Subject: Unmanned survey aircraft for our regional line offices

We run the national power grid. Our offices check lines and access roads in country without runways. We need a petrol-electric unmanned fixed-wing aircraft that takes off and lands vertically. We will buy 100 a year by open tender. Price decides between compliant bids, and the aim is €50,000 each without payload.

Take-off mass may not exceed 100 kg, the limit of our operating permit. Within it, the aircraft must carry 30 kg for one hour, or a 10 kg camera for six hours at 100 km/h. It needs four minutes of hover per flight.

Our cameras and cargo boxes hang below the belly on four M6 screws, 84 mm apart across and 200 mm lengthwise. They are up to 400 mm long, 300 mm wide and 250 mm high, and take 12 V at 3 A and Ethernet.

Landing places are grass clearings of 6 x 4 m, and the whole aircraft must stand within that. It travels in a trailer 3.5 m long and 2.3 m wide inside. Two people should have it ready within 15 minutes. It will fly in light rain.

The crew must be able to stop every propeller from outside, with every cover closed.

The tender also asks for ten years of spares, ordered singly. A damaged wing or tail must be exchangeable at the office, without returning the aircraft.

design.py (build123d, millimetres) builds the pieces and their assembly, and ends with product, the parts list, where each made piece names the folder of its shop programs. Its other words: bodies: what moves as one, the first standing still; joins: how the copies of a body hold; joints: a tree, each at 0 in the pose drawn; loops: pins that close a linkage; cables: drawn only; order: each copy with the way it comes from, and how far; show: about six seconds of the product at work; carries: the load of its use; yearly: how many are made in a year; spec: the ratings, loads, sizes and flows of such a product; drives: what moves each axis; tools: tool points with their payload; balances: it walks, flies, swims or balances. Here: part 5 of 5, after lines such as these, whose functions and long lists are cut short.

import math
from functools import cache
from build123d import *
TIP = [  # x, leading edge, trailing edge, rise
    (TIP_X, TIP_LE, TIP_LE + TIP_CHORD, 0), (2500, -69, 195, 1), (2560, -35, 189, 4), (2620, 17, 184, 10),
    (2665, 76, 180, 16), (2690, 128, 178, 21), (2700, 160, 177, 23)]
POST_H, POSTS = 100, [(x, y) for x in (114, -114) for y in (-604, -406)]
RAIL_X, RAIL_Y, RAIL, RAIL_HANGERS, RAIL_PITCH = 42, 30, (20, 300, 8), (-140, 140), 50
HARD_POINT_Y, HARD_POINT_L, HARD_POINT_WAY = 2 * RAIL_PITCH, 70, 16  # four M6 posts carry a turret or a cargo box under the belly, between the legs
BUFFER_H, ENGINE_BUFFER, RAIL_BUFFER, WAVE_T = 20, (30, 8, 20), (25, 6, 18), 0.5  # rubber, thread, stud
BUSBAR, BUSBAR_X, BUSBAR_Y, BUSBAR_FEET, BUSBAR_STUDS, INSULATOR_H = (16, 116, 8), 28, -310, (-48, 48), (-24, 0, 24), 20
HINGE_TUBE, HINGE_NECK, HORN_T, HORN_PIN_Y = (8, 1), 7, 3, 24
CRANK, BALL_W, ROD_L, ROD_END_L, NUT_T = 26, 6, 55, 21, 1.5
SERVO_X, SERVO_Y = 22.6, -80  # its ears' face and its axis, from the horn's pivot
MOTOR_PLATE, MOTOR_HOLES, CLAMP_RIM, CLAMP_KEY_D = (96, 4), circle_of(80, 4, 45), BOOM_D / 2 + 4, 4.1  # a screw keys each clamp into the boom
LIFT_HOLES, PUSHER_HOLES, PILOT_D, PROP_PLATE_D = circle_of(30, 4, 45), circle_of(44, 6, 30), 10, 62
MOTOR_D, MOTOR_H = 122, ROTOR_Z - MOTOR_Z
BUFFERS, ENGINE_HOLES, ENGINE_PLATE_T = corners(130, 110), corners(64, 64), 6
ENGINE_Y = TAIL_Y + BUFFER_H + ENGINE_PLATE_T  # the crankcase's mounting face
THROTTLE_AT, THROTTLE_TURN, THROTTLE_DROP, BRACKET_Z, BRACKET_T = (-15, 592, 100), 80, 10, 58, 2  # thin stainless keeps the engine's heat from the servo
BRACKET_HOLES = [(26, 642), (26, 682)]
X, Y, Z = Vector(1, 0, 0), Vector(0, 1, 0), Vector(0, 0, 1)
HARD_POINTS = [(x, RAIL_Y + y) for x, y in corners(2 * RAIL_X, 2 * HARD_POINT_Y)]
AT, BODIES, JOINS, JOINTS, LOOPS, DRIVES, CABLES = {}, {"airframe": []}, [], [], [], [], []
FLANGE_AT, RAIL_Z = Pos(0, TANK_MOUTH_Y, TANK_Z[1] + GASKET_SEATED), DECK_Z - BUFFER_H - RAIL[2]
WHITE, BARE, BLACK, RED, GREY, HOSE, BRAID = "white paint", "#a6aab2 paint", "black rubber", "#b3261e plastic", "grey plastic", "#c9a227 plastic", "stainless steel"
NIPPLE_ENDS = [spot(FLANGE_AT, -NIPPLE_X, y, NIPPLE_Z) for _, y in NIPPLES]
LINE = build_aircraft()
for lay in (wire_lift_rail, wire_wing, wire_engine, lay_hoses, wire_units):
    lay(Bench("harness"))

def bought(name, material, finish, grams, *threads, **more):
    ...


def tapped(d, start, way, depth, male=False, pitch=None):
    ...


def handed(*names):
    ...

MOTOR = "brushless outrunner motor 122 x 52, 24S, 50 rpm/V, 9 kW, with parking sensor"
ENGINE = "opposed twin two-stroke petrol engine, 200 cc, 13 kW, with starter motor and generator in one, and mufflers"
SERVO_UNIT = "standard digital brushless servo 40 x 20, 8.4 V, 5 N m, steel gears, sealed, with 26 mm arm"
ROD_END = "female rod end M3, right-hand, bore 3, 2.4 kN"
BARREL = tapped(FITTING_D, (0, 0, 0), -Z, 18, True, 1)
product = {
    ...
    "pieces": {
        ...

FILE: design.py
        "Tray post": bought("male-female hexagon standoff M4 x 100 + 6, 7 across flats, aluminium", "aluminium", "aluminium", 11, tapped(4, (0, 0, 0), -Z, 6, True), tapped(4, (0, 0, POST_H), -Z, 8)),
        "Payload post": bought("male-female hexagon standoff M6 x 70 + 8, 10 across flats, stainless steel", "stainless steel", "stainless steel", 47, tapped(6, (0, 0, 0), -Z, RAIL[2], True), tapped(6, (0, 0, HARD_POINT_L), -Z, 12)),
        "Engine isolator": bought("silicone buffer mount 30 x 20 M8, two studs 20 mm", "silicone", "grey plastic", 50, tapped(8, (0, 0, 0), -Z, 20, True), tapped(8, (0, 0, BUFFER_H), Z, 20, True)),
        "Rail isolator": bought("rubber buffer mount 25 x 20 M6, stud 18 mm and tapped hole", "rubber", "black rubber", 28, tapped(6, (0, 0, 0), -Z, 18, True), tapped(6, (0, 0, BUFFER_H), -Z, 6)),
        "Insulator": bought("busbar insulator 18 x 20, two M5 inserts, 600 V", "bakelite", "#a5281e plastic", 12, tapped(5, (0, 0, 0), Z, 9), tapped(5, (0, 0, INSULATOR_H), -Z, 9)),
        "Main lug": bought("bare ring terminal 50 mm2, M8", "copper, tinned", "tin", 11), "Boom lug": bought("bare ring terminal 25 mm2, M8", "copper, tinned", "tin", 6.6),
        "Cable clip": bought("nylon P-clip 5 mm, 10 wide, M4, black", "PA6", "black plastic", 0.6),
        "Tray grommet": bought("easy-fit rubber grommet, hole 20, bore 15, groove 2", "rubber", "black rubber", 2, flexible=True),
        "Firewall grommet": bought("easy-fit silicone grommet, hole 20, bore 15, groove 3", "silicone", "grey plastic", 2, flexible=True),
        "Frame grommet": bought("easy-fit NBR grommet, hole 30, bore 24, groove 4", "rubber NBR", "black rubber", 4, flexible=True),
        "Boom grommet": bought("easy-fit rubber grommet, hole 20, bore 15, groove 4", "rubber", "black rubber", 2, flexible=True),
        "Hatch grommet": bought("easy-fit NBR grommet, hole 20, bore 15, groove 1.5", "rubber NBR", "black rubber", 2, flexible=True),
        "Hinge bush": bought("flanged plain bush 8 x 10 x 5.5, flange 15, plastic", "acetal (POM)", "grey plastic", 0.37),
        "Rod end": bought(ROD_END, "zinc steel", "zinc steel", 4.5, tapped(3, (0, 0, -ROD_END_L), Z, 10)),
        "Rod end ball": bought(ROD_END, "bearing steel", "chrome", 1.5),
        "Servo case": bought(SERVO_UNIT, "aluminium", "black anodised aluminium", 72),
        "Servo output": bought(SERVO_UNIT, "aluminium", "aluminium", 8, tapped(3, (CRANK, 0, SERVO_X - BALL_W), -Z, 3)),
        "Wing joiner": bought("roll-wrapped carbon tube 45 x 40 x 700, ground to h9", "carbon", "black plastic", 360),
        "Main spar": bought("roll-wrapped carbon tube 55 x 50 x 1880, mostly lengthwise fibres, proof-loaded to 1.65 kN m", "carbon", "black plastic", 1200),
        "Rear spar": bought("roll-wrapped carbon tube 15 x 12.2 x 1880", "carbon", "black plastic", 174),
        "Joiner sleeve": bought("roll-wrapped carbon tube 50 x 45.4 x 374, wound on a ground mandrel", "carbon", "black plastic", 200),
        "Tail spar": bought("roll-wrapped carbon tube 20 x 18 x 996", "carbon", "black plastic", 92),
        "Hinge tube": bought("roll-wrapped carbon tube 8 x 6 x 873, ground to h9", "carbon", "black plastic", 30),
        "Nose dowel": bought("spruce dowel rod 10 x 1481", "spruce", "birch", 52),
        "Spar cap": bought("pultruded carbon strip 25 x 2 x 1484", "carbon", "black plastic", 115),
        **{name: bought("two-part rigid polyurethane foam, 24 g a litre", "foam PU", "#d9c98f plastic", grams) for core, grams in (("centre core", 346), ("tail core", 99)) for name in handed(core)},
        "Power conduit": bought("nylon conduit 20 x 18.5 x 816", "PA6", "black plastic", 42), "Signal conduit": bought("nylon conduit 12 x 10.5 x 816", "PA6", "black plastic", 25),
        "Signal socket": bought("blind-mate circular socket 16, 4 poles, 8 A, floating contacts", "PA6", "black plastic", 6),
        "Signal plug": bought("blind-mate circular plug 16, 4 poles, 8 A", "PA6", "black plastic", 6),
        "Power socket": bought("bullet socket 7 mm, floating in its flanged sleeve, one pole, 150 A", "PA6", "black plastic", 7),
        "Boom socket": bought("blind-mate circular socket 12 with flange, 6 poles, 8 A, floating contacts", "PA6", "black plastic", 4),
        "Power plug": bought("bullet plug 7 mm in its flanged sleeve, one pole, 150 A", "PA6", "black plastic", 7),
        "Boom plug": bought("blind-mate circular plug 12 with flange, 6 poles, 8 A", "PA6", "black plastic", 4),
        "Motor base": bought(MOTOR, "aluminium", "#26272b paint", 260, *(tapped(5, (x, y, 0), Z, 8) for x, y in MOTOR_HOLES)),
        "Motor stator": bought(MOTOR, "electrical steel", "copper", 660),
        "Motor bearing": bought(MOTOR, "bearing steel", "chrome", 30),
        "Motor bell": bought(MOTOR, "aluminium", "#34363b paint", 520, *(tapped(5, (x, y, MOTOR_H), -Z, 12) for x, y in LIFT_HOLES)),
        "Speed controller": bought("brushless speed controller 24S, 150 A, CAN, with rotor parking, sealed", "aluminium", "#1c1c1f paint", 430),
        "Controller plug": bought("keyed circular plug 19, sealed, three 150 A poles and three signal poles", "PA6", "black plastic", 16),
        "Clockwise propeller": bought("carbon propeller 41.5 x 16 in, clockwise", "carbon", "#3b3e45 plastic", 260),
        "Anticlockwise propeller": bought("carbon propeller 41.5 x 16 in, anticlockwise", "carbon", "#3b3e45 plastic", 260),
        "Pusher propeller": bought("carbon pusher propeller 28 x 18 in", "carbon", "#202023 plastic", 260),

        "Crankcase": bought(ENGINE, "aluminium", BARE, 1500, *(tapped(6, (x, ENGINE_Y, z), Y, 14) for x, z in ENGINE_HOLES), *(tapped(4, (x, y, BRACKET_Z), -Z, 10) for x, y in BRACKET_HOLES)),
        "Crankshaft": bought(ENGINE, "steel", "steel", 1300, *(tapped(6, (x, y, 0), -Z, 16) for x, y in PUSHER_HOLES)),
        "Cylinder": bought(ENGINE, "aluminium", BARE, 1050), "Intake": bought(ENGINE, "aluminium", BARE, 330),
        **{name: bought(ENGINE, "stainless steel", "stainless steel", 380) for name in handed("muffler")},
        "Starter-generator": bought(ENGINE, "aluminium", BARE, 1100),
        "Throttle shaft": bought(ENGINE, "steel", "steel", 60, tapped(3, (0, 0, -CRANK), -X, HORN_T)),
        "Lift pack": bought("lithium polymer pack 12S, 44.4 V, 22 Ah, 25 C, with balancer and thermistor", "lithium cells", "#23324d plastic", 5900),
        "Backup pack": bought("lithium polymer pack 7S, 25.9 V, 2.2 Ah, with protection and thermistor", "lithium cells", "#23324d plastic", 340),
        "Contactor": bought("sealed DC contactor 120 V, 500 A, coil 18 to 36 V, with pre-charge and terminal covers", "PBT", "black plastic", 430),
        "Main fuse": bought("bolt-down fuse 125 V, 500 A, in its covered holder, with current sensor", "PBT", "black plastic", 140),
        "Branch fuses": bought("covered fuse block 125 V, one 500 A inlet, four 150 A fuses", "PBT", "black plastic", 250),
        "Converter": bought("DC converter 28 V to 8.4 V 30 A and 12 V 5 A", "aluminium", "aluminium", 260),
        "Autopilot supply": bought("DC converter with two fused, diode-joined inlets 18 to 36 V, to 5 V 3 A, with remote switch", "aluminium", "aluminium", 45),
        "Engine control": bought("engine control unit with twin ignition, 28 V", "aluminium", "aluminium", 240),
        "Generator regulator": bought("starter-generator regulator 28 V, 600 W, with charger, bus relay and fused outputs", "aluminium", "aluminium", 260),
        "Autopilot": bought("VTOL autopilot with two inertial units, barometer and two supply inlets, damped, 5 V 3 W", "aluminium", "grey paint", 130),
        "Radio": bought("data radio with two aerials, 12 V 8 W", "aluminium", "black paint", 110),
        "Fuel pump": bought("petrol pump with filter, regulator and shut-off valve, 28 V 12 W", "aluminium", "aluminium", 200),
        "Header tank": bought("header tank 0.15 L with air trap and drain, for petrol", "aluminium", "aluminium", 75),
        "Compass": bought("three-axis compass, CAN, 5 V", "ABS", "black plastic", 8),
        "Port glass": bought("flat glass window 60 x 2", "glass", "clear", 14),
        "Satellite aerial": bought("RTK satellite receiver with aerial, 5 V", "ABS", "black plastic", 45),
        "Airspeed sensor": bought("differential pressure sensor, 5 V", "ABS", "black plastic", 10),
        "Lidar": bought("ground lidar, 40 m, 5 V", "ABS", "black plastic", 22),
        "Arming plug": bought("arming plug with panel socket M12, 28 V 3 A", "PA6", "white plastic", 14, BARREL),
        "Ignition switch": bought("sealed toggle switch M12, 28 V 5 A", "PA6", "white plastic", 14, BARREL),
        "Filler valve": bought("quick-fill fuel valve M12", "aluminium", "aluminium", 14, BARREL),
        "Master switch": bought("sealed toggle switch M12, 28 V 5 A", "PA6", "white plastic", 14, BARREL),
        "Payload socket": bought("sealed panel socket M12, 8 poles, 12 V 4 A and data", "PA6", "black plastic", 14, BARREL),
        "Tank vent": bought("fuel vent nipple, 4 bore", "aluminium", "aluminium", 2),
        "Vent bush": bought("NBR fuel tank grommet, hole 10, bore 6, groove 3", "rubber NBR", "black rubber", 0.7, flexible=True),
        "Vent elbow": bought("push-in tank elbow, barbed stem 6.6, for a 4 bore petrol hose", "acetal (POM)", "black plastic", 0.8),
        "Static port": bought("flush static pressure port for a 4 mm hose", "aluminium", WHITE, 1),
        "Fuel clunk": bought("felt-covered fuel pick-up weight 22 x 12, for petrol", "brass", "brass", 35),
        "Backup strap": bought("hook-and-loop strap 12, 200 long", "webbing", "black fabric", 2, flexible=True),
        "Tank flange": bought("tank flange 70 with two nipples and level probe, for petrol", "aluminium", "aluminium", 60),
        **{name: bought(f"webbing strap 25 with cam buckle, {length} long", "webbing", "black fabric", grams, flexible=True)
           for name, length, grams in (("Pack strap", 800, 30), ("Front tank strap", 1000, 36), ("Rear tank strap", 1000, 36))},
    },
    "bodies": BODIES,
    "joins": JOINS,
    "joints": JOINTS,
    "loops": LOOPS,
    "drives": DRIVES,
    "cables": CABLES,
    "order": LINE.steps,
    "balances": True,
    "tools": [{"on": "Payload post-1", "at": [0, RAIL_Y, RAIL_Z - HARD_POINT_L], "payload_kg": 30}],  # fuel and payload share what is left of 100 kg
    "carries": [{"on": [f"Payload post-{k + 1}" for k in range(len(HARD_POINTS))], "newtons": 300}],
    "show": [
        {"move": {"left aileron": 20, "right aileron": -20, "left ruddervator": 25, "right ruddervator": 25}, "seconds": 0.8},
        {"move": {"left aileron": -20, "right aileron": 20, "left ruddervator": -25, "right ruddervator": -25}, "seconds": 1},
        {"move": {"left aileron": 0, "right aileron": 0, "left ruddervator": 0, "right ruddervator": 0, "pusher": 360, "throttle": 20}, "seconds": 0.8},
        {"move": {**{j["name"]: 1440 for j in JOINTS if j["name"].endswith("rotor")}, "pusher": 1440, "throttle": THROTTLE_TURN}, "seconds": 2.4, "steady": True},
        {"move": {"pusher": 2160, "left ruddervator": 15, "right ruddervator": -15}, "seconds": 1, "steady": True}],
    "spec": {"size": [2 * TIP[-1][0], 3330, 1180], "volts": 88.8,  # the length is over the parked front blades
             "hot": {"Crankcase-1": 100, "Cylinder-1": 190, "Cylinder-2": 190, "Left muffler-1": 300, "Right muffler-1": 300},
             "flows": [{"of": "petrol", "bar": 0.05, "bore": 3,  # through the tank, from the filler's nipple to the feed's
                        **{mouth: [round(c, 2) for c in end + X * 3] for mouth, end in zip(("out", "in"), NIPPLE_ENDS)}}],
             "loads": [{"on": f"Motor plate-{k + 1}", "newtons": 400, "way": [0, 0, 1], "at": list(place.position)} for k, place in enumerate(AT["Motor plate"])],  # full thrust
             "grams": 61000},
}
